**Hand-over after the visit to a welding-cell hire firm**

The firm hires cells to fabrication shops by the week. It wants a floor-mounted six-axis arc welding robot that carries its own wire spool, feeder and torch. Its present arms come back with torn cables and lost zero positions. Hirers drive them into fixtures, and each one is craned on and off lorries many times a year. We would build 400 a year, as a middle-priced product.

What they need:

- **Reach and load:** 2.0 m from the base's vertical axis to the tool flange. 6 kg there, torch included, centred up to 200 mm in front of the flange and 100 mm off its axis.
- **Motion:** 150°/s about the three main axes, 200°/s about the wrist axes, 300° of swing about the base, ±0.1 mm repeatability.
- **Welding:** MIG/MAG, 350 A at 60 % duty, 1.2 mm wire on 15 kg spools S300 to EN ISO 544 (300 mm across, up to 103 wide).
- **Torch:** its cable is 18 mm thick. Its mount takes a 55 mm pilot, six M4 on a 65 mm circle and a 4 mm pin.
- **Snagging:** no cable along the forearm where a fixture can hook it.
- **Surroundings:** two shifts, spatter, grinding dust.
- **Handling:** at most 350 kg with a full spool, lifted complete from one crane hook.
- **Site:** four M16 anchors on a 300 mm square; 220 V.
- **Safety:** ISO 10218-1. It must hold its pose when power fails.
- **Storage:** it must still know its position after weeks unplugged.
- **Repair:** the depot changes the whole cable set without opening a gearbox.

The maker is a foundry and machine shop. It hobs and hardens spur gears but cannot cut bevel gears.

# The design

## What 6 kg at 2 m asks of each axis

The payload's centre lies up to 305 mm from the wrist centre (105 to the flange, then 200) and 100 off the tool axis, so its lever about J4 and J5 is at most 0.32 m. J1 carries no weight, only acceleration.

| Axis | Asked at standstill, N m | Rated / peak, N m | Speed, °/s | Drive |
|---|---|---|---|---|
| J1 | acceleration only | 690 / 2,050 | 169 | 1.5 kW, spur pair 29:96, hollow cycloidal 36.75:1 |
| J2 | about 860, arm stretched level (estimate, to be tested) | 1,110 / 2,770 | 169 | 1.8 kW, cycloidal 121:1 |
| J3 | (16 × 0.70 + 3.4 × 1.03 + 6 × 1.33) × 9.81 = 222, link masses estimated | 385 / 1,029 | 169 | 1.2 kW, cycloidal 121:1 |
| J4 | 6 × 9.81 × 0.32 = 19, plus the wrist | 104 / 304 | 301 | 400 W, belt 30:44, strain wave 80:1 |
| J5 | 19, plus the wrist | 34 / 74 | 220 | 200 W, belt 20:30, strain wave 80:1 |
| J6 | 6 × 9.81 × 0.10 = 5.9 | 14 / 33 | 427 | 200 W, belt 20:30, strain wave 50:1, bevel 56:48 |

J4 runs nearest its motor's ceiling: 50.2 rpm × 80 × 44/30 = 5,890 of 6,000 rpm. J2 keeps over a fifth of its rating in hand, so the arm needs no balancer.

## Where the cable, the spool and the wrist motors go

| Choice | Taken | Alternative | Why it loses |
|---|---|---|---|
| Torch cable | through J4 and the wrist | over the forearm | its slack loop is what fixtures hook |
| J6 reducer | on the J5 axis, with a bevel pair | hollow unit on the tool axis | the cable's 35 mm passage needs a size 32, which has a 36 bore but is 147 across and weighs 4.4 kg, on a wrist 112 across |
| J5 and J6 motors | in the forearm, with belts | behind the elbow, with shafts through J4 | the shafts would fill the bore that the cable needs |
| Wire spool | on the turret | on the elbow | 15.7 × 9.81 × 0.76 = 117 N m more at J2 |
| End of the harness's twist | clamp on a post, 0.5 m up | clamp just above the J1 sleeve | 167° in 0.15 m is 1,100°/m; the cable is made for 360 |

The feeder stands behind the elbow, which keeps the torch cable to about 1.3 m and clear of J2 and J3.

## A wrist with a hole through it

J4's reducer has a 36 mm bore. Its liner leaves 33, which takes the 18 mm torch cable and the two 9 mm leads of the wrist motors. The flange leaves 35.

Both wrist belts run in a single prong on the forearm's right, so the cable has the open side. J6's shaft passes through the hollow J5 unit. Its motor must therefore turn a little whenever J5 moves, and the controller makes up for that.

A gear maker supplies the bevel pair, lapped. Shims set its mesh to 0.02 mm: 0.02 / 36 rad is 2 minutes of arc, or 0.06 mm at 100 mm off the axis.

## Stiff links and joints that stay put

The lower arm is one ductile iron casting, 100 mm deep, with walls of 8 to 9 mm and a box closed for 415 mm of its length. It opens outward at both ends for the harness.

J1 to J3 are each centred by a pilot with 0.04 mm of play and clocked by one diamond pin. A plain round pin would fight the pilot. Friction carries the torque:

- J2: nine M12, 9 × 57 kN × 0.15 × 62 mm = 4,770 N m against a peak of 2,770.
- J3: six M10, 6 × 39 kN × 0.15 × 36 mm = 1,260 N m against 1,029. This is the tighter one. The preloads are for class 12.9 screws, which the parts list must name, and tightening scatter can use up J3's margin: its lowest preload and a crash's torque have to be worked out before release.

Jacketed pins and buffers stop J1 and J2 both ways and J3 downward. None of them bears on a cover.

## Hung from one hook

Two M16 eyes sit in a beam cast with the turret, and a third, M10, on the elbow steadies the load. Either M16 eye can take the whole robot: 3,000 N × 82 / (44 × 40² / 6) = 21 MPa in the beam, where ductile iron yields above 200, and the eye is rated for 700 kg. The arm is folded back first, with its brakes on. Two ropes then pass within 10 mm of the forearm, so each robot comes with a 5 mm rubber mat to strap round the forearm there.

## Pieces at 400 a year

Sand patterns suit this volume. They ask for 1.1 to 1.5° of draft on most walls and 3 mm of stock on fitting faces. Laser-cut sheet needs no tool.

| Pieces | Material | Process |
|---|---|---|
| Base | cast iron | sand-cast, milled, J1 seat ground |
| Turret, lower arm | ductile iron | sand-cast, milled |
| Elbow, neck, forearm and wrist bodies | A356, aged to T6 | sand-cast, milled |
| Cable, elbow, forearm and motor covers | A356 | sand-cast rim down, milled |
| Lids, brackets, motor plates | S235 | laser-cut, some bent |
| Buffer block, stop plate | S235 | milled; sawn and drilled |
| J1 gear and pinion | 16MnCr5 | hobbed, hardened, bores ground |
| Driven pulleys, J4 flange, nose cover | 6061-T6 | turned |
| Wrist adapter | 7075-T6 | turned |
| Tool flange, J6 shaft | 42CrMo4 | turned; the flange's seal track ground |
| Cable sleeve, seal sleeve, guide tube | C45 | turned; seal tracks ground |
| Feeder insulator | phenolic laminate | milled |

Bought: motors with brakes and absolute encoders, reducers, bevel pair, bearings, seals, belts, clamps, spool enclosure, feeder, collision mount and torch.

## Thirteen lines through a turning joint

The harness enters at the rear of the base and rises through a 52 mm sleeve. It stands free for 504 mm: 167 / 0.504 = 331°/m. Beyond the post it rests on the turret, then loops into the lower arm and the elbow.

The 70 mm² welding cable stays out of J1. It starts at a socket on the turret, and its supply lead follows on the floor. The feeder is live, so 16 mm of laminate lies under it and its screws keep 4 mm of air.

## Building it and changing the harness

1. J1's reducer goes into the turret, and the turret onto the base.
2. The J1 and J2 drives follow, then the cable cover, the spool's bracket and the lower arm.
3. The elbow is built on a bench and bolted on. Neck, forearm and wrist come next.
4. Harness, remaining covers, grease and zero setting follow. Spool, feeder and torch come last.

Bushes, clamp inserts and comb are split, so the harness comes out in one piece from below. The robot must be lifted off the floor for that, and nobody may reach under it on the hook. Before anyone fits or changes a harness, it is bolted by its four anchor holes to a steel stand 0.7 m high, whose 20 mm top plate has a 340 mm hole under the harness. We keep one stand and send one to each depot. Its feet are 1.2 m apart and bolted to the floor. Even with those bolts loose it would stand: 299 × 9.81 × 0.6 = 1,760 N m hold it down, against at most 860 + 299 × 9.81 × 0.185 = 1,400 with the arm stretched level.

## Check against the brief

- **Reach:** met, 185 + 760 + 1,045 + 105 = 2,095 mm; 1,990 to the wrist centre.
- **6 kg:** met on rated torque. J2's and J3's figures are estimates.
- **Speeds:** met, 169°/s and at least 220°/s. Acceleration to be tested.
- **Swing:** met, 334°.
- **Repeatability:** to be tested. About 0.5 mm of sideways give at the flange for 100 N is estimated, and the 0.2 mm of backlash in J1's spur gears is 0.2 / 96 / 36.75 × 2,095 = 0.12 mm at full reach. That is ±0.06 of the ±0.1; the reducers' lost motion has to be added to it, and the spur teeth cut closer if the sum is over.
- **350 A at 60 %:** to be tested. The torch is rated for 350 A and the welding socket for 400, but their duty and the heating of the bundled cable are open.
- **Spool, torch mount, anchors, 220 V:** met. The enclosure, 346 mm across and 144 wide, takes a 300 × 103 spool; the flange has the 55 mm pilot, six M4 on 65 mm and the 4 mm pin hole; the foot has four 18 mm holes on a 300 mm square; the motors are for 220 V.
- **Snagging:** missed. The cable is enclosed in the neck, but open for about 370 mm between collar and wrist, beside the prong. The harness loops at J2 and J3 also stand proud of the arm, and the wire conduit hangs free between spool and feeder. Before release, a cover on the prong must close over the cable from collar to wrist. It will cost J5 upward range, as the cable arches over the wrist when the torch points down; how much has to be worked out with the cable's room to bend. The loops and the conduit must swing with the arm: will the firm take them uncovered?
- **Dust, spatter and two shifts:** to be tested. Gear spaces are sealed, cable spaces are not. The open PUR lines may need a spatter sleeve, and the reducers' life at two shifts is still to be calculated.
- **Mass:** met on estimate, 262 kg budgeted and 299 kg added up piece by piece, of 350 allowed; to be weighed.
- **One-hook lift:** strength met; the pose and padding to be tried.
- **Holding the pose:** to be tested. Every motor has a brake, and J2's must hold about 860 / 121 = 7.1 N m. J4 to J6 also depend on their belts.
- **ISO 10218-1:** missed so far, as J3 has no upward stop; the rest is to be assessed. A mechanical one past 150° up must be added before release, and may cost some upward range. Where it can bear on both castings, clear of the harness and the feeder, has to be worked out.
- **Position in storage:** battery-backed; duration to be tested.
- **Cable set:** no gearbox has to be opened, but the robot has to be lifted on to the stand; the change itself is to be tried.
- **Cost:** not costed.

Two corners of the range are barred in software: J3 beyond 76° down while J4 is turned past 90°, and J2 beyond 78° back while J3 is 85 to 120° up. There the forearm would near the turret, and the feeder would hit the J1 motor.

The model doesn't yet have the cover on the prong, J3's upward stop, the forearm's mat or the steel stand.

design.py (build123d, millimetres) builds the pieces and their assembly, and ends with product, the parts list, where each made piece names the folder of its shop programs. Its other words: bodies: what moves as one, the first standing still; joins: how the copies of a body hold; joints: a tree, each at 0 in the pose drawn; couples: gears, screws, belts and cables; cables: drawn only; order: each copy with the way it comes from, and how far; show: about six seconds of the product at work; stands: false if it is held, hung or bolted down; mounted: what a wall, door or bench holds; yearly: how many are made in a year; spec: the ratings, loads, sizes and flows of such a product; drives: what moves each axis; tools: tool points with their payload. Part 1 of 6:

FILE: design.py
"""Six-axis hollow-wrist arc welding robot, 2.0 m reach, 6 kg, with its wire spool, feeder and torch."""

import functools
import math
from typing import NamedTuple

from build123d import *


# ---------------------------------------------------------------- axes
# The robot faces -y. Each link is drawn in its own frame: origin on its axis, x across, y backward, z up.
J2_AHEAD, J2_HIGH = 185, 525
ARM_LENGTH = 760  # J2 to J3
ELBOW_RISE = 205  # J3 to the J4 line
FOREARM_LENGTH = 1025  # J3 to the wrist centre, along J4
J2_POSE, J3_POSE, J4_POSE, J5_POSE = -8.5, 2, 7, 62  # degrees from the upright pose; + is forward and down

FLOOR = Location()
ARM = Pos(0, -J2_AHEAD, J2_HIGH) * Rot(J2_POSE, 0, 0)
ELBOW = ARM * Pos(0, 0, ARM_LENGTH) * Rot(J3_POSE, 0, 0)
FOREARM = ELBOW * Pos(0, 0, ELBOW_RISE) * Rot(0, -J4_POSE, 0)
WRIST = FOREARM * Pos(0, -FOREARM_LENGTH, 0) * Rot(J5_POSE, 0, 0)

# ---------------------------------------------------------------- shop standards
DRAFT = 1.5  # of cast walls
STOCK = 3  # on cast faces that are machined
CORE_PRINT = 20
LEAD_IN = 0.5  # chamfer of seats and pilots
SLIP = 0.04  # a pilot is this much under its bore
FLOATING = 0.03  # the play of a bearing's free ring, and of a dowel in the part that comes off
TIGHT, BONDED = 0.02, 0.1  # the interference of a bearing's seat or a diamond pin's shank, and the gap for retaining compound
PITCH = {3: 0.5, 4: 0.7, 5: 0.8, 6: 1, 8: 1.25, 10: 1.5, 12: 1.75}
CLEARANCE = {3: 3.4, 4: 4.5, 5: 5.5, 6: 6.6, 8: 9, 10: 11, 12: 13.5}
COUNTERBORE = {3: 6.5, 4: 8, 5: 10, 6: 11, 8: 15, 10: 18, 12: 20}
DRILL_POINT = 140
O_RING_CORD, THIN_CORD, SQUEEZED, RING_ROOM = 2.5, 1.5, 0.8, 1.3  # an O-ring's room is 0.8 cords deep and 1.3 wide
DOWELS = {10: 20, 6: 16, 4: 10}  # the length of each size; half of it stands in each part
DIAMOND_LAND, DIAMOND_FLANK = 2, 30  # J1 to J3 are centred by a pilot and clocked by one diamond pin, which gives way toward the axis
DIAMOND_UNDER, DIAMOND_NECK, DIAMOND_RELIEF = 0.01, 1, 0.3  # its head is ground to g6, with a relief at the root
KEY_MARK, DOT_MARK, DOT_DEEP = 6, 3, 1.5  # zero marks: two keyways that one key drops into (J1 to J3), or two dots in line (J4 to J6)
STOP_PIN_D, STOP_PIN_LONG, STOP_PIN_STUD = 32, 22, 16  # a steel pin in a polyurethane jacket
PLUG, PLUG_PITCH = 8, 1  # grease ports M8 x 1
# Screws of the drives are class 12.9, tightened in aluminium as class 8.8; all are set with threadlocker.
# The aluminium castings that carry load (elbow, neck, forearm, wrist) are solution treated and aged to T6 before they are machined.
# Covers and the joints of the hollow flange are bedded on liquid sealant
WAYS = {"+X": Vector(1, 0, 0), "-X": Vector(-1, 0, 0), "+Y": Vector(0, 1, 0), "-Y": Vector(0, -1, 0), "+Z": Vector(0, 0, 1), "-Z": Vector(0, 0, -1)}


# ---------------------------------------------------------------- drawing aids
# A face is named by the way it looks and its level on that axis. Points on it are (y, z), (x, z) or (x, y).
def plane(way, level):
    return {"X": Plane.YZ.offset(level), "Y": Plane.XZ.offset(-level), "Z": Plane.XY.offset(level)}[way[-1]]


def spot(way, level, at=(0, 0), turn=0):
    """The place on a face whose z looks out of it."""
    face = plane(way, level)
    return Plane(face.from_local_coords(at), face.x_dir, WAYS[way]).location * Rot(0, 0, turn)


def polar(radius, angle, centre=(0, 0)):
    return centre[0] + radius * math.cos(math.radians(angle)), centre[1] + radius * math.sin(math.radians(angle))


def heading(start, end):
    return math.degrees(math.atan2(end[1] - start[1], end[0] - start[0]))


def ring(pcd, count, start=0, centre=(0, 0)):
    return [polar(pcd / 2, start + 360 * k / count, centre) for k in range(count)]


def corners(width, height, centre=(0, 0)):
    return [(centre[0] + i * width / 2, centre[1] + j * height / 2) for i, j in ((1, 1), (-1, 1), (-1, -1), (1, -1))]


def shape(*points):
    """A flat outline through (u, v) or (u, v, corner radius)."""
    area = sum(a[0] * b[1] - b[0] * a[1] for a, b in zip(points, points[1:] + points[:1]))
    face = Face(Wire.make_polygon([p[:2] for p in (points if area > 0 else points[::-1])]))
    for u, v, radius in (p for p in points if len(p) == 3 and p[2]):
        face = face.fillet_2d(radius, [face.vertices().sort_by_distance((u, v, 0))[0]])
    return face


def oblong(u0, u1, v0, v1, radius=0):
    return shape((u0, v0, radius), (u1, v0, radius), (u1, v1, radius), (u0, v1, radius))


def disc(diameter, at=(0, 0)):
    return Face(Wire.make_circle(diameter / 2, Plane(origin=at)))


def inset(outline, by):
    return Face(outline.outer_wire().offset_2d(-by))


def prism(outline, axis, start, end, draft=0, mode=Mode.ADD):
    """Extrudes an outline along an axis from one level to another; with draft it narrows toward the end."""
    way = WAYS[("+" if end > start else "-") + axis]
    first = plane(axis, start) * outline
    if draft:
        last = plane(axis, end) * inset(outline, abs(end - start) * math.tan(math.radians(draft)))
        add(Solid.make_loft([first.outer_wire(), last.outer_wire()], ruled=True), mode=mode)
    else:
        add(Solid.extrude(first, way * abs(end - start)), mode=mode)


def turned(profile, axis="Z", at=(0, 0), mode=Mode.ADD):
    """Revolves a section of (diameter, level) points, with a corner radius where there is a third number."""
    section = Plane.XZ * shape(*((d / 2, level, *radius) for d, level, *radius in profile))
    add(spot("+" + axis, 0, at) * Solid.revolve(section, 360, Axis.Z), mode=mode)


def rod(diameter, axis, start, end, at=(0, 0), mode=Mode.ADD):
    prism(disc(diameter, at), axis, start, end, mode=mode)


def chamfered(*profile):
    """A turned section in which a third number is a chamfer at that corner."""
    out = []
    for k, (d, level, *size) in enumerate(profile):
        for other in (profile[k - 1], profile[(k + 1) % len(profile)]) if size else ():
            reach = size[0] / math.hypot((other[0] - d) / 2, other[1] - level)
            out.append((d + (other[0] - d) * reach, level + (other[1] - level) * reach))
        out += [] if size else [(d, level)]
    return out


# ---------------------------------------------------------------- machined features
class Flat(NamedTuple):
    """A milled face or pocket floor: all that stands up to rise above it, inside the outline, is cut away."""

    way: str
    level: float
    outline: Face
    rise: float = STOCK + 1

    def solids(self):
        return [Solid.extrude(plane(self.way, self.level) * self.outline, WAYS[self.way] * self.rise)]


class Bore(NamedTuple):
    """A round seat from its mouth at level down to its shoulder."""

    way: str
    level: float
    d: float
    depth: float
    at: tuple = (0, 0)
    lead: float = LEAD_IN

    def solids(self):
        r = self.d / 2
        mouth = [(r + self.lead, 0), (r, -self.lead)] if self.lead else [(r, 0)]
        section = Plane.XZ * shape((0, 0), *mouth, (r, -self.depth), (0, -self.depth))
        return [spot(self.way, self.level, self.at) * Solid.revolve(section, 360, Axis.Z)]


class Holes(NamedTuple):
    """Drilled holes of diameter d; thread is (size, pitch, depth); sunk, a counterbore, and ream are (diameter, depth). With d = 0: spot faces."""

    way: str
    level: float
    points: list
    d: float
    depth: float
    thread: tuple = ()
    sunk: tuple = ()
    ream: tuple = ()

    def solids(self):
        r = self.d / 2
        wide, deep = (self.thread[0], self.thread[2]) if self.thread else self.sunk or self.ream or (0, 0)
        mouth = [(wide / 2, 0), (wide / 2, -deep), (r, -deep)] if wide else [(r, 0)]
        tip = self.depth + r / math.tan(math.radians(DRILL_POINT / 2))
        hole = Solid.revolve(Plane.XZ * shape((0, 0), *mouth, *([(r, -self.depth), (0, -tip)] if r else [])), 360, Axis.Z)
        return [spot(self.way, self.level, p) * hole for p in self.points]


def tapped(way, level, points, size, depth, pitch=None):
    pitch = pitch or PITCH[size]
    return Holes(way, level, points, round(size - pitch + 0.01, 1), depth + 2 * pitch, thread=(size, pitch, depth))


def cleared(way, level, points, size, wall, sunk=0):
    return Holes(way, level, points, CLEARANCE[size], wall + 1, sunk=(COUNTERBORE[size], sunk) if sunk else ())


def dowelled(way, level, points, size, play=0):
    """Reamed holes for dowels, which are pressed into the part that has no play."""
    depth = DOWELS[size] / 2 + bool(play)
    return Holes(way, level, points, size - 0.2, depth + 1, ream=(size + play, depth))


def key_mark(way, level, inner, outer, angle, centre=(0, 0), rise=3):
    """A radial keyway that marks a joint's zero."""
    return Flat(way, level, Pos(*centre) * Rot(0, 0, angle) * oblong(inner, outer, -KEY_MARK / 2, KEY_MARK / 2, KEY_MARK / 2 - 0.1), rise)


def dot_mark(way, level, at):
    return Holes(way, level, [at], DOT_MARK, DOT_DEEP)


def ring_room(way, level, bore, at=(0, 0), cord=O_RING_CORD):
    """The counterbore for an O-ring that lies round a pilot."""
    return Bore(way, level, bore + 2 * RING_ROOM * cord, SQUEEZED * cord, at, lead=0)


def machine(features):
    """Cuts the features out of the part that is being built."""
    for feature in features.values():
        add(feature.solids(), mode=Mode.SUBTRACT)


def ridged(across, along, low, high, half, centre=0):
    """Trims the part between two roofs that fall away from the parting, which gives faces square to across their draft."""
    fall, pull = half * math.tan(math.radians(1.1)), next(axis for axis in "XYZ" if axis not in (across, along))
    points = [(centre, low), (centre + half, low + fall), (centre + half, high - fall), (centre, high), (centre - half, high - fall),
        (centre - half, low + fall)]
    prism(shape(*(p if pull < across else p[::-1] for p in points)), along, -FOREARM_LENGTH, FOREARM_LENGTH, mode=Mode.INTERSECT)


def lofted(axis, sections, mode=Mode.ADD):
    """A ruled body through (level, outline) sections."""
    add(Solid.make_loft([(plane(axis, level) * outline).outer_wire() for level, outline in sections], ruled=True), mode=mode)


# ---------------------------------------------------------------- sheet metal
class Flange(NamedTuple):
    """Bent square off the edge from a to b; its holes are (along the edge, up the straight, diameter)."""

    a: tuple
    b: tuple
    straight: float
    holes: tuple = ()


class Sheet(NamedTuple):
    """A laser-cut plate that lies on a face; its flanges rise the same way."""

    way: str
    level: float
    thickness: float
    outline: Face
    cutouts: list = []
    flanges: list = []
    radius: float = 0

    def edge(self, flange):
        """The frame of a flange's root: x out of the plate, y up, and its length along z."""
        a, b = (spot(self.way, self.level, p).position for p in (flange.a, flange.b))
        out = WAYS[self.way].cross((b - a).normalized())
        if (plane(self.way, self.level) * self.outline).is_inside((a + b) / 2 + out):
            a, b, out = b, a, -out
        return Plane(a, out, b - a), (b - a).length


def fold(sheet):
    t, r, up = sheet.thickness, sheet.radius, WAYS[sheet.way] * sheet.thickness
    add(Solid.extrude(plane(sheet.way, sheet.level) * sheet.outline, up))
    add([Solid.extrude(plane(sheet.way, sheet.level) * cutout, up) for cutout in sheet.cutouts], mode=Mode.SUBTRACT)
    for flange in sheet.flanges:
        root, length = sheet.edge(flange)
        top = t + r + flange.straight
        add(Solid.extrude(root * shape((-1, 0), (t + r, 0, t + r), (t + r, top), (r, top), (r, t, r), (-1, t)), root.z_dir * length))
        for along, rise, d in flange.holes:
            add(root * Solid.make_cylinder(d / 2, t + 2, Plane((r - 1, t + r + rise, along), z_dir=(1, 0, 0))), mode=Mode.SUBTRACT)


def screw_holes(points, size):
    return [disc(CLEARANCE[size], p) for p in points]


# ---------------------------------------------------------------- teeth
def half_tooth(module, teeth, radius, backlash):
    """Half the angle that a 20 degree involute tooth takes up at a radius."""
    involute = lambda r: math.tan(a := math.acos(min(1, module * teeth / 2 * math.cos(math.radians(20)) / r))) - a
    return (math.pi / 2 - backlash / module) / teeth + involute(module * teeth / 2) - involute(radius)


def spur_gaps(module, teeth, backlash):
    """The gaps of a spur gear that has a tooth on +x."""
    pitch = module * teeth / 2
    radii = (pitch + module + 0.3, pitch, max(pitch - 0.8 * module, pitch * math.cos(math.radians(20))), pitch - 1.25 * module)
    left, right = ([polar(r, 180 / teeth + side * (180 / teeth - math.degrees(half_tooth(module, teeth, r, backlash)))) for r in radii]
        for side in (1, -1))
    flanks = [Edge.make_three_point_arc(*side[:3]) for side in (left, right)]
    gap = Face(Wire([*flanks, Edge.make_line(left[0], right[0]), *Wire.make_polygon([*left[2:], *right[:1:-1]], close=False).edges()]))
    return [Rot(0, 0, 360 * k / teeth) * gap for k in range(teeth)]


# timing belts and pulleys: HTD 5M, 9 wide
BELT_PITCH, BELT_WIDE, BELT_LAND, BELT_BACK = 5, 9, 0.57, 1.2
GROOVE_R, GROOVE_DEEP, GROOVE_FLARE, GROOVE_TIP = 1.6, 2.2, 6, 0.48  # a pulley's groove to ISO 13050 H5M: root radius, depth, flank angle, tip radius
TOOTH_R, TOOTH_HIGH, TOOTH_ROOT = 1.49, 2.06, 0.43  # the belt's tooth
PULLEY_FACE = 10.3


def pitch_radius(teeth):
    return teeth * BELT_PITCH / (2 * math.pi)


def pulley_d(teeth):
    return round(2 * (pitch_radius(teeth) - BELT_LAND), 2)


def round_tooth(radius, high, flare, fillet, rim=math.inf):
    """A belt's tooth or a pulley's groove that reaches toward -x from the origin, filleted into a straight land or into a rim of that radius."""
    centre, normal, flank = Vector(radius - high, 0), Vector(polar(1, 90 + flare)), Vector(polar(1, flare))
    start = centre + normal * (radius + fillet)
    if rim < math.inf:
        middle = (start + (rim, 0)).dot(flank)
        run = math.sqrt(middle**2 + (rim - fillet) ** 2 - (start + (rim, 0)).length ** 2) - middle
    else:
        run = (-fillet - start.X) / flank.X
    hub = start + flank * run
    out = (hub + (rim, 0)).normalized() if rim < math.inf else Vector(1, 0)
    a, b, c, d = centre + normal * radius, hub - normal * fillet, hub + (out - normal).normalized() * fillet, hub + out * fillet
    flip = lambda p: Vector(p.X, -p.Y)
    sides = [edge for side in (Vector, flip) for edge in (Edge.make_line(side(a), side(b)), Edge.make_three_point_arc(side(b), side(c), side(d)),
        Edge.make_line(side(d), side(d + out)))]
    return Face(Wire([Edge.make_three_point_arc(a, (-high, 0), flip(a)), *sides, Edge.make_line(d + out, flip(d + out))]))


def grooves(teeth):
    """The grooves of a pulley that has one on +x."""
    rim = pulley_d(teeth) / 2
    groove = Pos(rim, 0) * round_tooth(GROOVE_R, GROOVE_DEEP, GROOVE_FLARE, GROOVE_TIP, rim + 0.01)
    return [Rot(0, 0, 360 * k / teeth) * groove for k in range(teeth)]


def grooved(teeth, start, end):
    add([Solid.extrude(plane("Z", start) * groove, (0, 0, end - start)) for groove in grooves(teeth)], mode=Mode.SUBTRACT)


class Belt(NamedTuple):
    """An endless belt from a small pulley at the origin to a large one on +x."""

    teeth: int
    small: int
    large: int

    @property
    def centres(self):
        step, free = pitch_radius(self.large) - pitch_radius(self.small), (self.teeth - (self.small + self.large) / 2) * BELT_PITCH
        return (free + math.sqrt(free**2 - 8 * step**2)) / 4

    @property
    def slant(self):
        return math.asin((pitch_radius(self.large) - pitch_radius(self.small)) / self.centres)

    def point(self, s, out):
        """The point s along the pitch line, clockwise from the back of the small pulley, and out from it."""
        r1, r2, slant = pitch_radius(self.small), pitch_radius(self.large), self.slant
        s %= self.teeth * BELT_PITCH
        s, side = (s, 1) if s < self.teeth * BELT_PITCH / 2 else (self.teeth * BELT_PITCH - s, -1)
        wrap, run = r1 * (math.pi / 2 - slant), self.centres * math.cos(slant)
        angle = math.pi - min(s, wrap) / r1 - max(s - wrap - run, 0) / r2
        share = min(max((s - wrap) / run, 0), 1)
        radius = r1 + (r2 - r1) * share + out
        return self.centres * share + radius * math.cos(angle), side * radius * math.sin(angle)

    @property
    def phase(self):
        """The turn of the large pulley at which its grooves take the teeth."""
        return 180 / self.large * (self.teeth % 2)


# ---------------------------------------------------------------- base and J1
FOOT, FOOT_HIGH, FOOT_CORNER = 350, 28, 25
LEDGE_WIDE, LEDGE_HIGH, LEDGE_FACE = 150, 18, FOOT / 2 + 9  # milled locating ledges in the middle of the foot's sides
ANCHORS = corners(300, 300)  # M16 floor anchors
BASE_PARTING = 15
DRUM_D, DRUM_TOP, BASE_WALL = 378, 163, 10
DECK_LOW, DECK_TOP, DECK_PAD = 54, 74, 78
BOTTOM_D, BOTTOM_SEAT, BOTTOM_SCREWS = 328, 5, ring(313, 6)  # the cover under the harness
BASE_EARTH_ANGLE = 150
BASE_EARTH_AT = polar(62, BASE_EARTH_ANGLE)  # under the deck
BOX_WIDE, BOX_BACK, BOX_TOP = 260, 305, 150  # connector box
HATCH, HATCH_AT, HATCH_FACE = (150, 54), (0, 256), 152  # battery hatch
HATCH_SCREWS = corners(166, 56, HATCH_AT)
BOARD, BOARD_AT, BOARD_HOLES, STANDOFF = (80, 44), (-28, 256), corners(70, 34), 10  # hangs under the lid
BOARD_THICK, BOARD_CORNER = 1.6, 2
BOARD_PLUGS = {"J1": (28, 0), "J2": (-28, -8), "J3": (-28, 8)}  # battery in; out to the encoders of the main axes and of the wrist
BATTERY, BATTERY_AT = (36, 50, 20), (44, 256)
BATTERY_SCREWS = [(BATTERY_AT[0], BATTERY_AT[1] + y) for y in (-19, 19)]
SHIM, FOIL, THIN, PLATE, BRACKET, SLAB = 0.46, 0.91, 1.9, 4.76, 7.94, 9.53  # sheet gauges
PANEL_MID = 82
POWER_SOCKET_AT, SIGNAL_SOCKET_AT = (-68, PANEL_MID), (-5, PANEL_MID)
SOCKET_CUTOUT, SOCKET_HOLES = (36, 66), (32, 83)  # bulkhead housing of a heavy-duty connector, size 10B
GAS_INLET_AT, EARTH_AT = (50, PANEL_MID + 22), (88, PANEL_MID - 22)
SOCKET_SCREWS = [p for at in (POWER_SOCKET_AT, SIGNAL_SOCKET_AT) for p in corners(*SOCKET_HOLES, at)]
PANEL_SCREWS = [(x, PANEL_MID + z) for x in (-114, 0, 114) for z in (-55, 55)]
SLEEVE_D, SLEEVE_BORE, SLEEVE_TOP, SLEEVE_FLANGE = 60, 52, 206, 96
SLEEVE_SEAT, SLEEVE_SCREWS = SLEEVE_D + 2, ring(80, 4, 45)
COMB_AT, COMB_WIDE, COMB_LONG, COMB_HIGH, COMB_SEAT = 118, 132, 20, 46, DECK_LOW + 6  # the harness's strain relief under the deck
COMB_SCREWS = [(side * (COMB_WIDE / 2 - 6), COMB_AT) for side in (-1, 1)]

# hollow cycloidal reducer, size 100: carrier on the base, case in the turret
J1_FOOT, J1_FLANGE, J1_SEAT, J1_TOP = 75, 108, 133, 147
J1_CARRIER_D, J1_CASE_D, J1_FLANGE_D, J1_HUB_D = 176, 199, 250, 84
J1_CARRIER_SCREWS = ring(146, 9, 90)
J1_CASE_SCREWS = ring(233, 12, 90)[1:]  # the pinion takes the rear one's place
J1_REDUCTION = 36.75
J1_DOWELS = [polar(73, 270)]
# J1's grease drains through a sump inside the carrier's O-ring, and a way in the deck to a plug on the drum's left side
J1_SUMP_D, J1_SUMP_AT, J1_DRAIN_Z, J1_DRAIN_FACE = 8, (34, -16), 66, DRUM_D / 2 - 4
J1_DRAIN_AT = (J1_SUMP_AT[1], J1_DRAIN_Z)
J1_STOP_R, J1_STOP_WIDE, J1_STOP_TOP = 150, 24, J1_SEAT - 4  # a pin under the turret meets a rib in the base at 170 degrees either way
GEAR_MODULE, GEAR_TEETH, PINION_TEETH, BACKLASH = 2, 96, 29, 0.1
GEAR_LOW, GEAR_WIDE, GEAR_BORE = 153, 16, 76
GEAR_SCREWS, GEAR_SUNK = ring(96, 6), 6.5
PINION_LOW, PINION_WIDE, PINION_LONG, PINION_HUB = 151, 20, 44, 42
J1_MOTOR_AT, J1_MOTOR_SEAT = (0, GEAR_MODULE * (GEAR_TEETH + PINION_TEETH) / 2), 205


@functools.cache
def base_outside():
    with BuildPart() as base:
        foot = oblong(-FOOT / 2, FOOT / 2, -FOOT / 2, FOOT / 2, FOOT_CORNER)
        reach, half = LEDGE_FACE + STOCK, LEDGE_WIDE / 2
        for outline, top in ((foot, FOOT_HIGH), (oblong(-reach, reach, -half, half, 6), LEDGE_HIGH), (oblong(-half, half, -reach, 0, 6), LEDGE_HIGH)):
            prism(outline, "Z", BASE_PARTING, top, DRAFT)
            prism(outline, "Z", BASE_PARTING, -STOCK, DRAFT)
        prism(oblong(-BOX_WIDE / 2, BOX_WIDE / 2, 60, BOX_BACK + 5, 8), "Z", BASE_PARTING, BOX_TOP, 1.1)
        prism(oblong(-94, 94, HATCH_AT[1] - 38, HATCH_AT[1] + 38, 10), "Z", BOX_TOP - 2, HATCH_FACE + STOCK, DRAFT)  # pad of the battery lid
        turned([(0, BASE_PARTING), (DRUM_D, BASE_PARTING), (DRUM_D - 6, DRUM_TOP, 3), (0, DRUM_TOP)])
        for angle in (0, 180, 270):  # ribs
            with Locations(Rot(0, 0, angle)):
                lofted("Z", [(BASE_PARTING, oblong(180, 196, -6, 6, 2)), (82, oblong(182, 190, -3, 3, 2))])
        well = DRUM_D - 6 - 2 * BASE_WALL
        turned([(0, DECK_PAD + STOCK), (200, DECK_PAD + STOCK), (212, DECK_TOP), (well - 6, DECK_TOP, 6), (well, DRUM_TOP + 1), (0, DRUM_TOP + 1)],
            mode=Mode.SUBTRACT)
        prism(oblong(-J1_STOP_WIDE / 2, J1_STOP_WIDE / 2, J1_FLANGE_D / 2 + 7, well / 2 + 6, 4), "Z", DECK_TOP - 2, J1_STOP_TOP, DRAFT)  # J1's stop
    return base.part


@functools.cache
def base_core():
    """The room under the deck and in the connector box, with its prints."""
    with BuildPart() as box:
        prism(oblong(-117, 117, 23, BOX_TOP - BASE_WALL, 10), "Y", 160, BOX_BACK - 14)
        rod(DRUM_D - 4, "Z", 0, BOX_TOP, mode=Mode.SUBTRACT)
    with BuildPart() as core:
        turned([(0, -30), (290, -30), (296, BASE_PARTING), (296, FOOT_HIGH - 8), (352, FOOT_HIGH + 2, 6), (352, DECK_LOW + 4, 6), (210, DECK_LOW + 4),
            (196, DECK_LOW - STOCK), (54, DECK_LOW - STOCK), (50, 105), (0, 105)])
        prism(oblong(-75, 75, 23.5, DECK_LOW + 3, 8), "Y", 130, 215)
        prism(oblong(-104, 104, PANEL_MID - 46, PANEL_MID + 46, 10), "Y", 280, BOX_BACK + 10)
        add(box.part)
        prism(oblong(-112, 112, BOX_BACK + 5, BOX_BACK + 45, 4), "Z", BASE_PARTING, PANEL_MID + 52, 1.1)
    return core.part


BASE = {
    "drain holes": Holes("+Z", DECK_TOP, ring(270, 4, 45), 8.5, 18),
    "sole": Flat("-Z", 0, oblong(-190, 190, -190, 180)),
    "deck underside": Flat("-Z", DECK_LOW, disc(192)),
    **{f"ledge {k + 1}": Flat("-Z", LEDGE_HIGH + 1, Rot(0, 0, angle) * oblong(LEDGE_FACE, LEDGE_FACE + 24, -95, 95, 10), LEDGE_HIGH + 1)
        for k, angle in enumerate((0, 180, 270))},
    "comb seat": Flat("-Z", COMB_SEAT, oblong(-COMB_WIDE / 2 - 4, COMB_WIDE / 2 + 4, COMB_AT - 12, COMB_AT + 12, 8), 4),
    "comb screws": tapped("-Z", COMB_SEAT, COMB_SCREWS, 5, 10),
    "cover recess": Bore("-Z", 0, BOTTOM_D + 2, BOTTOM_SEAT),
    "cover screws": tapped("-Z", BOTTOM_SEAT, BOTTOM_SCREWS, 5, 10),
    "sleeve seat": Bore("-Z", DECK_LOW, SLEEVE_SEAT, J1_FOOT - DECK_LOW + 1, lead=0),
    "sleeve O-ring room": ring_room("-Z", DECK_LOW, SLEEVE_SEAT),
    "earth screw": tapped("-Z", DECK_LOW, [BASE_EARTH_AT], 6, 11),
    "carrier screws": cleared("-Z", DECK_LOW, J1_CARRIER_SCREWS, 12, DECK_PAD + STOCK - DECK_LOW),
    "sleeve screws": tapped("-Z", DECK_LOW, SLEEVE_SCREWS, 5, 12),
    "anchor holes": Holes("-Z", 0, ANCHORS, 18, FOOT_HIGH + 1),
    "anchor faces": Holes("+Z", FOOT_HIGH + 1, ANCHORS, 0, 0, sunk=(32, 3)),
    "deck pad": Flat("+Z", DECK_PAD, disc(236)),
    "carrier seat": Bore("+Z", DECK_PAD, J1_CARRIER_D, DECK_PAD - J1_FOOT),
    "carrier dowel": dowelled("+Z", J1_FOOT, J1_DOWELS, 10),
    "J1 sump": Holes("+Z", J1_FOOT, [J1_SUMP_AT], J1_SUMP_D, J1_FOOT - J1_DRAIN_Z + J1_SUMP_D / 2),
    "J1 drain face": Holes("+X", DRUM_D / 2, [J1_DRAIN_AT], 0, 0, sunk=(16, DRUM_D / 2 - J1_DRAIN_FACE)),
    "J1 drain port": Holes("+X", J1_DRAIN_FACE, [J1_DRAIN_AT], PLUG - PLUG_PITCH, J1_DRAIN_FACE - J1_SUMP_AT[0], thread=(PLUG, PLUG_PITCH, 12)),
    "J1 zero mark": key_mark("+Z", DRUM_TOP - 8, DRUM_D / 2 - 6, DRUM_D / 2 + 6, 270, rise=8),
    "lid face": Flat("+Z", HATCH_FACE, oblong(-105, 105, HATCH_AT[1] - 48, HATCH_AT[1] + 48, 10)),
    "hatch": Flat("+Z", BOX_TOP - BASE_WALL - 2, oblong(-HATCH[0] / 2, HATCH[0] / 2, HATCH_AT[1] - HATCH[1] / 2, HATCH_AT[1] + HATCH[1] / 2, 8),
        BASE_WALL + 5),
    "lid screws": tapped("+Z", HATCH_FACE, HATCH_SCREWS, 4, 8),
    "panel face": Flat("+Y", BOX_BACK, oblong(-135, 135, 10, BOX_TOP + 5), STOCK + 5),
    "panel screws": tapped("+Y", BOX_BACK, PANEL_SCREWS, 5, 9),
}


def make_base():
    with BuildPart() as base:
        add(base_outside())
        add(base_core(), mode=Mode.SUBTRACT)
        machine(BASE)
    return base.part


SOCKET_WINDOWS = [oblong(x - SOCKET_CUTOUT[0] / 2, x + SOCKET_CUTOUT[0] / 2, z - SOCKET_CUTOUT[1] / 2, z + SOCKET_CUTOUT[1] / 2, 3)
    for x, z in (POWER_SOCKET_AT, SIGNAL_SOCKET_AT)]
CONNECTOR_PLATE = Sheet("+Y", BOX_BACK, PLATE, oblong(-123, 123, PANEL_MID - 64, PANEL_MID + 64, 6),
    [*SOCKET_WINDOWS, *screw_holes(PANEL_SCREWS, 5), disc(14.4, GAS_INLET_AT)])
CONNECTOR_PLATE_HOLES = {"socket screws": tapped("+Y", BOX_BACK + PLATE, SOCKET_SCREWS, 4, PLATE + 1.5),
    "earth screw": tapped("+Y", BOX_BACK + PLATE, [EARTH_AT], 6, PLATE + 2)}
BOTTOM_COVER = Sheet("-Z", BOTTOM_SEAT, THIN, disc(BOTTOM_D), [*screw_holes(BOTTOM_SCREWS, 5), disc(6, (0, -120))])  # with a weep hole
BOARD_SCREWS = [(BOARD_AT[0] + x, BOARD_AT[1] + y) for x, y in BOARD_HOLES]
BATTERY_LID = Sheet("+Z", HATCH_FACE, THIN, oblong(-91, 91, HATCH_AT[1] - 36, HATCH_AT[1] + 36, 8),
    screw_holes(HATCH_SCREWS, 4) + screw_holes(BOARD_SCREWS + BATTERY_SCREWS, 3))


def make_connector_plate():
    with BuildPart() as plate:
        fold(CONNECTOR_PLATE)
        machine(CONNECTOR_PLATE_HOLES)
    return plate.part


def make_bottom_cover():
    with BuildPart() as cover:
        fold(BOTTOM_COVER)
    return cover.part


def make_battery_lid():
    with BuildPart() as lid:
        fold(BATTERY_LID)
    return lid.part


def make_battery_board():
    with BuildPart() as board:
        with BuildSketch():
            RectangleRounded(*BOARD, BOARD_CORNER)
            with Locations(*BOARD_HOLES):
                Circle(3.2 / 2, mode=Mode.SUBTRACT)
        extrude(amount=BOARD_THICK)
    return board.part


SLEEVE_LOW, SLEEVE_STEP, SLEEVE_PILOT = DECK_LOW - 6, DECK_LOW + 15, SLEEVE_SEAT - SLIP
SLEEVE = chamfered((SLEEVE_BORE, SLEEVE_LOW, LEAD_IN), (SLEEVE_FLANGE, SLEEVE_LOW, LEAD_IN), (SLEEVE_FLANGE, DECK_LOW), (SLEEVE_PILOT, DECK_LOW),
    (SLEEVE_PILOT, SLEEVE_STEP, LEAD_IN),
                   (SLEEVE_D, SLEEVE_STEP), (SLEEVE_D, SLEEVE_TOP, 1.5), (SLEEVE_BORE, SLEEVE_TOP, LEAD_IN))
SLEEVE_HOLES = {"flange holes": cleared("-Z", SLEEVE_LOW, SLEEVE_SCREWS, 5, 6)}


def make_cable_sleeve():
    with BuildPart() as sleeve:
        turned(SLEEVE)
        machine(SLEEVE_HOLES)
    return sleeve.part


GEAR_D, PINION_D = GEAR_MODULE * (GEAR_TEETH + 2), GEAR_MODULE * (PINION_TEETH + 2)
GEAR = chamfered((GEAR_BORE, 0, LEAD_IN), (GEAR_D, 0, LEAD_IN), (GEAR_D, GEAR_WIDE, LEAD_IN), (GEAR_BORE, GEAR_WIDE, LEAD_IN))
GEAR_HOLES = {"hub screws": cleared("+Z", GEAR_WIDE, GEAR_SCREWS, 6, GEAR_WIDE, GEAR_SUNK)}
BIG_SHAFT, BIG_KEY, BIG_KEYWAY = 22, 8, 14.3  # keyway to ISO 773, from the axis
PINION = chamfered((BIG_SHAFT + 0.02, 0, LEAD_IN), (PINION_D, 0, LEAD_IN), (PINION_D, PINION_WIDE, LEAD_IN), (PINION_HUB, PINION_WIDE),
    (PINION_HUB, PINION_LONG, LEAD_IN), (BIG_SHAFT + 0.02, PINION_LONG, LEAD_IN))
PINION_SCREW_AT = 33
PINION_HOLES = {"set screw": Holes("+X", PINION_HUB / 2, [(0, PINION_SCREW_AT)], 5, 10, thread=(6, 1, 9))}


def make_j1_gear():
    with BuildPart() as gear:
        turned(GEAR)
        extrude(spur_gaps(GEAR_MODULE, GEAR_TEETH, BACKLASH), GEAR_WIDE, dir=(0, 0, 1), mode=Mode.SUBTRACT)
        machine(GEAR_HOLES)
    return gear.part


def make_j1_pinion():
    with BuildPart() as pinion:
        turned(PINION)
        extrude(spur_gaps(GEAR_MODULE, PINION_TEETH, BACKLASH), PINION_WIDE, dir=(0, 0, 1), mode=Mode.SUBTRACT)
        prism(oblong(0, BIG_KEYWAY, -BIG_KEY / 2, BIG_KEY / 2), "Z", 0, PINION_LONG, mode=Mode.SUBTRACT)
        machine(PINION_HOLES)
    return pinion.part


# ---------------------------------------------------------------- turret and J2
RIM_D, RIM_LOW, RIM_TOP, RIM_FACE = 424, 166, 194, 187
J2_AT = (-J2_AHEAD, J2_HIGH)
SHOULDER_D, SHOULDER_NEAR, LIP_D, LIP_FACE = 270, -105, 248, -117
# cycloidal reducer, size 125: case in the turret, output on the lower arm
J2_OUTPUT, J2_SEAT, J2_MOTOR_SEAT = -124, -82, 8
J2_CASE_D, J2_FLANGE_D, J2_OUTPUT_D, J2_FLANGE = 186, 221, 160, 18
J2_CASE_PCD, J2_CASE_COUNT, CYCLOID_RATIO = 204, 16, 121
J2_CASE_SCREWS = ring(J2_CASE_PCD, J2_CASE_COUNT, 0, J2_AT)
BIG_PILOT, BIG_PCD = 110, 145  # 130 mm servo flange
# sections of the column under the shoulder, of the buttress beside it and of the room in both: height, then (x, y) corners
COLUMN = [(RIM_TOP - 10, [(0, -84), (-88, -92), (-88, -160), (-58, -194), (0, -200)]),
    (500, [(0, -100), (-101, -130), (-101, -255), (-62, -309), (0, -314)])]
BUTTRESS = [(RIM_TOP - 10, [(0, -84), (0, -200), (66, -186), (92, -150), (92, -94)]),
    (410, [(0, -96), (0, -276), (62, -262), (86, -228), (86, -110)])]
COLUMN_ROOM = [(208, [(-75, -105), (-75, -162), (-52, -191), (58, -182), (78, -152), (78, -107)]),
    (440, [(-85, -135), (-85, -232), (-54, -275), (54, -258), (72, -232), (72, -123)])]
BUTTRESS_TOP = 404
COLUMN_WINDOW_D, COLUMN_WINDOW_AT = 84, (0, 296)
TRAY_SCREWS = [(-185, -20), (-185, 45), (-150, 110)]
SPOOL_FOOT_X, SPOOL_FOOT_Y = 145, (20, 60, 100)
SPOOL_FOOT_SCREWS = [(SPOOL_FOOT_X, y) for y in SPOOL_FOOT_Y]
TOOLING_HOLES = [(170, -60), (125, -135), (108, 165), (-108, 165), (-145, -68), (-180, -68)]
J1_PLUGS, J2_PLUGS, J1_PLUG_FACE, J2_PLUG_FACE = [(x, 35) for x in (-72, 72)], ring(168, 4, 0, J2_AT), 190, -2
GEAR_ROOM = GEAR_LOW + GEAR_WIDE + 4
J2_MARK_ANGLE = 315
BACK_STOP = oblong(-J2_AHEAD + 122, -J2_AHEAD + 172, J2_HIGH - 17, J2_HIGH + 19, 6)  # the lower arm's pin meets this lug at 89 degrees back
CLAMP_BORE, CLAMP_LONG, CLAMP_WIDE, CLAMP_HALF, CLAMP_SPAN, CLAMP_SUNK = 42, 71, 30, 29, 52, 5.5  # DIN 3015 size 5, with rubber inserts
# A beam behind the shoulder carries a lifting eye at each end, and on a post between them the clamp at which J1's twist ends
BEAM_END, BEAM_FRONT, BEAM_LOW, BEAM_TOP = 102, -44, 504, 544
LIFTING_EYES, LIFTING_SEAT, LIFTING_THREAD = [(side * (BEAM_END - 20), BEAM_FRONT / 2) for side in (-1, 1)], BEAM_TOP - 4, 16
POST_CLAMP_Z, POST_FRONT, POST_WIDE = 575, -20, CLAMP_LONG + 5
POST_TOP, POST_CLAMP_SCREWS = POST_CLAMP_Z + CLAMP_WIDE / 2, [(side * CLAMP_SPAN / 2, POST_CLAMP_Z) for side in (-1, 1)]
# The forward buffer's steel block stands on the rim, and looks through a notch of the cable cover
BUFFER_AT, BLOCK_WIDE, BLOCK_FRONT, BLOCK_LONG, BLOCK_HIGH, BLOCK_FOOT, BLOCK_WALL, BLOCK_SUNK = (-140, 228), 50, -167, 70, 63, 18, 24, 7
BLOCK_SCREWS, BLOCK_DOWELS = [(-128, -129), (-152, -113)], [(-126, -108)]


def block_plan(gap, radius=0):
    return oblong(BUFFER_AT[0] - BLOCK_WIDE / 2 - gap, BUFFER_AT[0] + BLOCK_WIDE / 2 + gap, BLOCK_FRONT - gap, BLOCK_FRONT + BLOCK_LONG + gap, radius)


def sections(rows):
    return [(level, shape(*points)) for level, points in rows]


@functools.cache
def turret_outside():
    """Parted at x = 0."""
    with BuildPart() as rim:
        turned([(0, RIM_LOW - 2), (RIM_D, RIM_LOW - 2), (RIM_D, RIM_TOP - 13), (RIM_D - 20, RIM_TOP + 2), (0, RIM_TOP + 2)])
        ridged("Z", "Y", RIM_LOW, RIM_TOP, RIM_D / 2 + 1)
    with BuildPart() as hub:
        rod(266, "Z", J1_SEAT - 10, RIM_LOW + 8)  # round the reducer
        rod(88, "Z", J1_SEAT - 10, RIM_LOW + 8, J1_MOTOR_AT)  # round the pinion
        rod(40, "Z", J1_SEAT - 10, RIM_LOW + 8, (0, -J1_STOP_R))  # boss of J1's stop pin
        prism(oblong(-69, 69, J1_MOTOR_AT[1] - 69, J1_MOTOR_AT[1] + 69, 12), "Z", RIM_LOW + 8, J1_MOTOR_SEAT + 10)  # motor pad
        ridged("Z", "Y", J1_SEAT - 5, J1_MOTOR_SEAT + 4, 140)
        ridged("Y", "Z", -J1_STOP_R - 26, J1_MOTOR_AT[1] + 68.5, 140)
        prism(shape((0, J1_MOTOR_AT[1] - 68.5), (75, J1_MOTOR_AT[1] - 67), (75, 0), (-75, 0), (-75, J1_MOTOR_AT[1] - 67)), "Z", RIM_TOP - 5,
            J1_MOTOR_SEAT + 10, mode=Mode.SUBTRACT)
    with BuildPart() as buttress:
        lofted("Z", sections(BUTTRESS))
        ridged("Z", "Y", 0, BUTTRESS_TOP, 100)
    with BuildPart() as turret:
        add([rim.part, hub.part])
        lofted("Z", sections(COLUMN))
        add(buttress.part)
        turned([(0, 0), (SHOULDER_D, 0), (SHOULDER_D - 4, SHOULDER_NEAR, 4), (LIP_D + 2, SHOULDER_NEAR), (LIP_D, LIP_FACE - STOCK),
            (0, LIP_FACE - STOCK)], "X", J2_AT)
        prism(oblong(-J2_AHEAD - 67, -J2_AHEAD + 67, J2_HIGH - 67, J2_HIGH + 67, 8), "X", 0, J2_MOTOR_SEAT + STOCK, DRAFT)  # motor pad
        prism(oblong(-J2_AHEAD - 22, -J2_AHEAD + 22, J2_HIGH + 120, J2_HIGH + 143, 4), "X", 0, -72, DRAFT)  # pad on the shoulder
        prism(BACK_STOP, "X", 0, LIP_FACE + 1, 1.1)
        for side in (-1, 1):  # lifting beam, and the clamp's post
            prism(oblong(BEAM_FRONT, 0, BEAM_LOW, BEAM_TOP, 4), "X", 0, side * BEAM_END, 1.1)
            prism(oblong(POST_FRONT, STOCK, BEAM_TOP - 10, POST_TOP, 4), "X", 0, side * POST_WIDE / 2, DRAFT)
        for end in (-16, 16):  # lug of J1's zero mark
            prism(oblong(-RIM_D / 2 - 5, -RIM_D / 2 + 12, RIM_LOW + 2, RIM_LOW + 13, 2), "X", 0, end, DRAFT)
    return turret.part


@functools.cache
def turret_cores():
    """The bores of both reducers and the room in the column, with their prints."""
    with BuildPart() as shoulder:
        turned([(0, -150), (214, -150), (218, LIP_FACE - STOCK), (218, J2_SEAT - STOCK), (J2_CASE_D - 2 * STOCK, J2_SEAT - STOCK),
            (J2_CASE_D - 2 * STOCK, -20, 6), (104, -20), (104, J2_MOTOR_SEAT), (100, 40), (0, 40)], "X", J2_AT)
    with BuildPart() as hub:
        turned([(0, 50), (193, 100), (193, GEAR_ROOM - STOCK), (0, GEAR_ROOM - STOCK)])
    with BuildPart() as column:
        lofted("Z", sections(COLUMN_ROOM))
        rod(SHOULDER_D - 34, "X", -120, 0, J2_AT, Mode.SUBTRACT)
        prism(oblong(-320, 0, BUTTRESS_TOP - 14, J2_HIGH), "X", -14, 120, mode=Mode.SUBTRACT)
        turned([(0, -130), (COLUMN_WINDOW_D, -130), (COLUMN_WINDOW_D, -50), (0, -25)], "Y", COLUMN_WINDOW_AT)
    return shoulder.part, hub.part, column.part


def motor_seat(name, way, level, at, pilot, pcd):
    """The O-ring counterbore and threads that take a servo motor."""
    return {f"{name} O-ring room": ring_room(way, level, pilot, at), f"{name} motor screws": tapped(way, level, ring(pcd, 4, 45, at), 8, 16)}


TURRET = {
    "tooling holes": Holes("+Z", RIM_TOP, TOOLING_HOLES, 8.5, RIM_TOP - RIM_LOW),
    "J2 plug faces": Holes("+X", 0, J2_PLUGS, 0, 0, sunk=(16, -J2_PLUG_FACE)),
    "J2 grease ports": Holes("+X", J2_PLUG_FACE, J2_PLUGS, PLUG - PLUG_PITCH, 20, thread=(PLUG, PLUG_PITCH, 12)),
    "hub face": Flat("-Z", J1_SEAT, oblong(-140, 140, -175, 175), STOCK + 3),
    "J1 stop pin": tapped("-Z", J1_SEAT, [(0, -J1_STOP_R)], STOP_PIN_STUD, 24, 2),
    "case seat": Bore("-Z", J1_SEAT, J1_CASE_D, GEAR_ROOM - J1_SEAT, lead=0),
    "J1 case O-ring room": ring_room("-Z", J1_SEAT, J1_CASE_D),
    "seal seat": Bore("-Z", GEAR_ROOM, 80, 8.5),
    "sleeve way": Bore("-Z", GEAR_ROOM + 8.5, SLEEVE_D + 2, 14, lead=0),
    "J1 case screws": tapped("-Z", J1_SEAT, J1_CASE_SCREWS, 10, 22),

    "J1 motor face": Flat("+Z", J1_MOTOR_SEAT, oblong(-80, 80, J1_MOTOR_AT[1] - 80, J1_MOTOR_AT[1] + 80, 12), STOCK + 2),
    "J1 motor pilot": Bore("+Z", J1_MOTOR_SEAT, BIG_PILOT, 8, J1_MOTOR_AT, lead=0),
    **motor_seat("J1", "+Z", J1_MOTOR_SEAT, J1_MOTOR_AT, BIG_PILOT, BIG_PCD),
    "pinion room": Bore("+Z", J1_MOTOR_SEAT - 8, 70, J1_MOTOR_SEAT - 8 - J1_TOP, J1_MOTOR_AT, lead=0),
    "tray face": Flat("+Z", RIM_FACE, oblong(-230, -135, -40, 128, 12), RIM_TOP - RIM_FACE),
    "tray screws": tapped("+Z", RIM_FACE, TRAY_SCREWS, 8, 21),
    "block face": Flat("-X", BUFFER_AT[0] + BLOCK_WIDE / 2 + 5, oblong(BLOCK_FRONT - 18, BLOCK_FRONT + BLOCK_LONG + 11, RIM_FACE, RIM_FACE + 22, 10), 85),
    "block screws": tapped("-Z", RIM_LOW, BLOCK_SCREWS, 10, RIM_FACE - RIM_LOW + 3),
    "block dowel": Holes("-Z", RIM_LOW, BLOCK_DOWELS, 9.8, RIM_FACE - RIM_LOW + 3, ream=(10, RIM_FACE - RIM_LOW + 2)),
    "J1 zero mark": key_mark("-Z", RIM_LOW + 14, RIM_D / 2 + 0.5, RIM_D / 2 + 14, 270, rise=13),
    "bracket face": Flat("+X", 94, oblong(-8, 128, RIM_FACE, RIM_FACE + 22, 10), 114),
    "bracket screws": tapped("+Z", RIM_FACE, SPOOL_FOOT_SCREWS, 8, 21),
    "J1 plug faces": Holes("+Z", RIM_TOP, J1_PLUGS, 0, 0, sunk=(16, RIM_TOP - J1_PLUG_FACE)),
    "J1 grease ports": Holes("+Z", J1_PLUG_FACE, J1_PLUGS, PLUG - PLUG_PITCH, 19, thread=(PLUG, PLUG_PITCH, 12)),
    "lifting eye faces": Holes("+Z", LIFTING_SEAT + 8, LIFTING_EYES, 0, 0, sunk=(37, 8)),
    "lifting eyes": tapped("+Z", LIFTING_SEAT, LIFTING_EYES, LIFTING_THREAD, BEAM_TOP - BEAM_LOW, 2),
    "post face": Flat("+Y", 0, oblong(-POST_WIDE / 2 - 12, POST_WIDE / 2 + 12, POST_TOP - CLAMP_WIDE - 4, POST_TOP + 1)),
    "post clamp screws": tapped("+Y", 0, POST_CLAMP_SCREWS, 6, 14),
    "lip face": Flat("-X", LIP_FACE, disc(LIP_D + 8, J2_AT)),
    "flange room": Bore("-X", LIP_FACE, J2_FLANGE_D + 4, J2_SEAT - LIP_FACE, J2_AT),
    "J2 case seat": Bore("-X", J2_SEAT, J2_CASE_D, 30, J2_AT, lead=0),
    "J2 case O-ring room": ring_room("-X", J2_SEAT, J2_CASE_D, J2_AT),
    "J2 case screws": tapped("-X", J2_SEAT, J2_CASE_SCREWS, 8, 20),
    "J2 motor face": Flat("+X", J2_MOTOR_SEAT, oblong(-J2_AHEAD - 74, -J2_AHEAD + 74, J2_HIGH - 74, J2_HIGH + 74, 12)),
    "J2 motor pilot": Bore("-X", -22, BIG_PILOT, 22 + J2_MOTOR_SEAT + STOCK + 1, J2_AT, lead=0),  # in one clamping with the reducer's seat
    "J2 zero mark": key_mark("-X", LIP_FACE + 3, J2_FLANGE_D / 2 - 3, LIP_D / 2 + 5, J2_MARK_ANGLE, J2_AT),
    **motor_seat("J2", "+X", J2_MOTOR_SEAT, J2_AT, BIG_PILOT, BIG_PCD),
}


def make_turret():
    with BuildPart() as turret:
        add(turret_outside())
        add(turret_cores(), mode=Mode.SUBTRACT)
        machine(TURRET)
    return turret.part


BUFFER_BLOCK = {
    "step": Flat("+Z", RIM_FACE + BLOCK_FOOT, Pos(0, BLOCK_WALL + 12) * block_plan(12, 10), BLOCK_HIGH - BLOCK_FOOT),
    "screw holes": cleared("+Z", RIM_FACE + BLOCK_FOOT, BLOCK_SCREWS, 10, BLOCK_FOOT, BLOCK_SUNK),
    "dowel hole": Holes("+Z", RIM_FACE + BLOCK_FOOT, BLOCK_DOWELS, 9.8, BLOCK_FOOT + 2, ream=(10 + FLOATING, BLOCK_FOOT + 1)),
    "buffer stud": tapped("-Y", BLOCK_FRONT, [BUFFER_AT], 8, 15),
}


def make_buffer_block():
    with BuildPart() as block:
        prism(block_plan(0), "Z", RIM_FACE, RIM_FACE + BLOCK_HIGH)
        machine(BUFFER_BLOCK)
    return block.part


# The cable cover stands on a tray, on three spacers over the turret's right side.
TRAY_SPACER = 6
TRAY_LOW = RIM_FACE + TRAY_SPACER
HOOD_LOW, HOOD_WALL = TRAY_LOW + SLAB, 5
HOOD_OUT, HOOD_IN, HOOD_FRONT, HOOD_BACK = -236, -96, -168, 215
HOOD_PLAN = shape((HOOD_OUT, HOOD_BACK, 12), (HOOD_OUT, HOOD_FRONT + 24, 12), (HOOD_OUT + 58, HOOD_FRONT, 30), (HOOD_IN, HOOD_FRONT, 12),
    (HOOD_IN, HOOD_BACK, 12))
HOOD_REAR_TOP, HOOD_TOP = 288, 335
HOOD_SIDE = [(HOOD_BACK + 20, HOOD_REAR_TOP), (75, HOOD_REAR_TOP, 15), (38, HOOD_TOP, 15), (-42, HOOD_TOP, 15), (HOOD_FRONT - 20, 245)]
HOOD_SCREWS = [(HOOD_OUT + 10, 100), (HOOD_OUT + 10, -125), (HOOD_IN - 10, HOOD_BACK - 10)]  # from below
EYE_BOLTS = [(-214, 186), (-140, 180)]  # one over each socket, for the strain relief of its lead; the robot is not lifted by these
HOOD_SOCKET_AT, HOOD_GLAND_AT = (-200, 243), (12, 268)
WELD_SOCKET_AT = (EYE_BOLTS[1][0], HOOD_SOCKET_AT[1])  # the welding current comes in above J1
HOOD_VENT_AT, HOOD_VENT_LEVEL = (-208, -105), 301
HOOD_SLOT = Pos(-40, 283) * Rot(0, 0, 30) * oblong(-48, 48, -9, 9, 8.9)
# Each way of the harness takes a slit rubber bush, and without it passes the plugs that lie beyond
HARNESS_HOLE, ELBOW_HARNESS_HOLE, J3_LEAD_HOLE, LEAD_HOLE, WRIST_LEAD_HOLE, CONDUIT_HOLE = SLEEVE_BORE, 44, 40, 25, 25, 14
HARNESS_IN, HARNESS_OUT = (0, 256), (-134, -102)
HOOD_OUTLET = Pos(*HARNESS_OUT) * oblong(-24, 24, -46, 46, 20)
TRAY_CLAMP_AT = (-150, -62)
TRAY_CLAMP_SCREWS = [(TRAY_CLAMP_AT[0] + side * CLAMP_SPAN / 2, TRAY_CLAMP_AT[1]) for side in (-1, 1)]
TRAY = Sheet("+Z", TRAY_LOW, SLAB, (HOOD_PLAN - block_plan(2, 3)).faces()[0], screw_holes(TRAY_SCREWS, 8))
TRAY_HOLES = {"cover screws": cleared("+Z", HOOD_LOW, HOOD_SCREWS, 6, SLAB), "clamp screws": tapped("+Z", HOOD_LOW, TRAY_CLAMP_SCREWS, 6, SLAB + 2)}


def make_cable_tray():
    with BuildPart() as tray:
        fold(TRAY)
        machine(TRAY_HOLES)
    return tray.part


def hood(wall):
    with BuildPart() as body:
        prism(inset(HOOD_PLAN, wall) if wall else HOOD_PLAN, "Z", HOOD_LOW - STOCK, HOOD_TOP + 5, 1.1)
        roof = [(y, z - 1.15 * wall, *radius) for y, z, *radius in HOOD_SIDE]
        prism(shape(*roof, (roof[-1][0], 0), (roof[0][0], 0)), "X", HOOD_OUT - 5, HOOD_IN + 5, mode=Mode.INTERSECT)
        fillet([edge for edge in body.edges() if edge.bounding_box().min.Z > HOOD_LOW + 20 and (edge.bounding_box().size.X < 100 or not HOOD_FRONT + 10 < edge.center().Y < HOOD_BACK - 10)], 8 - wall)
    return body.part


def hood_pads(mode):
    """The bosses of the eye bolts, and the pad of the sockets."""
    for at in EYE_BOLTS:
        turned([(0, HOOD_REAR_TOP - 16), (22, HOOD_REAR_TOP - 16), (28, HOOD_REAR_TOP - 2), (27, HOOD_REAR_TOP + 3), (0, HOOD_REAR_TOP + 3)], at=at,
            mode=mode)
    x, z = HOOD_SOCKET_AT
    prism(oblong(x - 25, WELD_SOCKET_AT[0] + 22, HOOD_BACK - 13, HOOD_BACK + 2, 2), "Z", HOOD_LOW - STOCK, z + 24, 1.1, mode)


@functools.cache
def cable_cover_outside():
    with BuildPart() as cover:
        add(hood(0))
        hood_pads(Mode.ADD)
    return cover.part


@functools.cache
def cable_cover_core():
    parting = HOOD_LOW - STOCK
    with BuildPart() as core:
        add(hood(HOOD_WALL))
        for at in HOOD_SCREWS:  # bosses
            turned([(0, parting), (18, parting), (15, HOOD_LOW + 24), (0, HOOD_LOW + 28)], at=at, mode=Mode.SUBTRACT)
        hood_pads(Mode.SUBTRACT)
        prism(inset(HOOD_PLAN, HOOD_WALL), "Z", parting, parting - CORE_PRINT, DRAFT)
    return core.part


CABLE_COVER = {
    "rim": Flat("-Z", HOOD_LOW, oblong(HOOD_OUT - 4, HOOD_IN + 4, HOOD_FRONT - 4, HOOD_BACK + 4)),
    "tray screws": tapped("-Z", HOOD_LOW, HOOD_SCREWS, 6, 17),
    "eye bolts": tapped("+Z", HOOD_REAR_TOP + 3, EYE_BOLTS, 10, 23),
    "harness outlet": Flat("+Z", 260, HOOD_OUTLET, HOOD_TOP - 260),
    "vent": Holes("+Z", HOOD_VENT_LEVEL, [HOOD_VENT_AT], 0, 0, sunk=(8.5, 16)),
    "harness inlet": Bore("+X", HOOD_IN, HARNESS_HOLE, 10, HARNESS_IN, lead=0),
    "side slot": Flat("-X", HOOD_OUT + 10, HOOD_SLOT, 10),
    "gland face": Holes("-X", HOOD_OUT, [HOOD_GLAND_AT], 0, 0, sunk=(24, 2)),
    "gland thread": tapped("-X", HOOD_OUT + 2, [HOOD_GLAND_AT], 12, 8, 1.5),
    "buffer notch": Flat("-Y", HOOD_FRONT + 9, oblong(BUFFER_AT[0] - BLOCK_WIDE / 2 - 2, BUFFER_AT[0] + BLOCK_WIDE / 2 + 2, HOOD_LOW - 8,
        RIM_FACE + BLOCK_HIGH + 1.5, 3.5), 10),
    "socket face": Flat("+Y", HOOD_BACK - 1, oblong(HOOD_SOCKET_AT[0] - 32, WELD_SOCKET_AT[0] + 29, HOOD_SOCKET_AT[1] - 30,
        HOOD_SOCKET_AT[1] + 30, 7)),
    "socket thread": tapped("+Y", HOOD_BACK - 1, [HOOD_SOCKET_AT], 20, 15, 1.5),
    "welding socket thread": tapped("+Y", HOOD_BACK - 1, [WELD_SOCKET_AT], 24, 15, 1.5),
}


def make_cable_cover():
    with BuildPart() as cover:
        add(cable_cover_outside())
        add(cable_cover_core(), mode=Mode.SUBTRACT)
        machine(CABLE_COVER)
    return cover.part


# the spool's bracket: a leg up from the turret, and an arm whose tab holds the wire conduit
SPOOL_AT, SPOOL_NEAR, SPOOL_CASE_D, SPOOL_CASE_WIDE = (68, 518), 106, 336, 144
BRACKET_BEND, SPOOL_TAB_WIDE = 12, 40
SPOOL_ARM, SPOOL_ARM_ANGLE, SPOOL_ARM_WIDE, SPOOL_TAB = 250, 38, 100, 150
SPOOL_SCREWS = ring(70, 3, 90, SPOOL_AT)
LEAD_CLAMP_AT = (38, 378)  # holds the leads of the J1 and J2 motors
LEAD_CLAMP_SCREWS = [(LEAD_CLAMP_AT[0] + side * CLAMP_SPAN / 2, LEAD_CLAMP_AT[1]) for side in (-1, 1)]
SPOOL_ROOT, SPOOL_LEG = RIM_FACE + BRACKET + BRACKET_BEND, (4, 116)
SPOOL_TAB_EDGE = [polar(SPOOL_ARM_WIDE / 2, SPOOL_ARM_ANGLE + side, polar(SPOOL_ARM, SPOOL_ARM_ANGLE, SPOOL_AT)) for side in (-90, 90)]
SPOOL_BRACKET = Sheet(
    "+X", SPOOL_NEAR - BRACKET, BRACKET,
    shape((SPOOL_LEG[0], SPOOL_ROOT), (SPOOL_LEG[1], SPOOL_ROOT), (SPOOL_LEG[1], SPOOL_AT[1] - 26, 30), *SPOOL_TAB_EDGE,
        (SPOOL_LEG[0], SPOOL_AT[1] + 13, 30)),
    screw_holes(SPOOL_SCREWS, 8),
    [Flange((SPOOL_LEG[0], SPOOL_ROOT), (SPOOL_LEG[1], SPOOL_ROOT), 50, [(y - SPOOL_LEG[0], SPOOL_FOOT_X - SPOOL_NEAR - BRACKET_BEND, CLEARANCE[8])
        for y in SPOOL_FOOT_Y]),
     Flange(SPOOL_TAB_EDGE[0], polar(SPOOL_TAB_WIDE, SPOOL_ARM_ANGLE + 90, SPOOL_TAB_EDGE[0]), SPOOL_TAB,
     [(SPOOL_TAB_WIDE / 2, SPOOL_CASE_WIDE / 2 - BRACKET_BEND, CONDUIT_HOLE)])],
    BRACKET_BEND,
)
SPOOL_BRACKET_HOLES = {"clamp screws": tapped("-X", SPOOL_NEAR - BRACKET, LEAD_CLAMP_SCREWS, 6, BRACKET + 2)}


def make_spool_bracket():
    with BuildPart() as bracket:
        fold(SPOOL_BRACKET)
        machine(SPOOL_BRACKET_HOLES)
    return bracket.part


# ---------------------------------------------------------------- lower arm
# A closed box, bowed backward, that opens outward at both joints, where the harness goes in and out.
ARM_INNER, ARM_OUTER, ARM_EDGE, ARM_WALL, ARM_LIP = J2_OUTPUT, -224, 16, 8, 19
J2_END, J3_END = 104, 72  # radii of the rims
J2_DISC_D, J2_DISC_FACE, J2_FLOOR = 224, -137, -150
J3_DISC_D, J3_FLOOR = 172, -116
J3_OUTPUT, J3_AT = -96, (0, ARM_LENGTH)
ARM_OUTLINE = [(-J2_END, -J2_END, J2_END - 1), (J2_END - 6, -J2_END, J2_END - 6), (128, 250, 900), (124, 520, 700),
    (J3_END - 12, ARM_LENGTH + J3_END, J3_END - 8),
               (-J3_END - 4, ARM_LENGTH + J3_END, J3_END - 4), (-60, 590, 900), (-66, 210, 700), (-J2_END, 50, 160)]
ARM_PROFILE = [(-160, -J2_END - 10), (-166, 10, 150), (ARM_OUTER, 110, 150), (ARM_OUTER, 630, 150), (-146, 735, 120),
    (-140, ARM_LENGTH + J3_END + 10)]
ARM_WEB = [(ARM_INNER, 100), (ARM_INNER, 585), (J3_OUTPUT - 2, 690)]  # the inner face, (x, z)
ARM_BOX = (155, 570)  # the closed length
J2_BOLT_R, J2_BOLT_SPREAD, J2_BOLT_FLOOR = 62, 18, -139
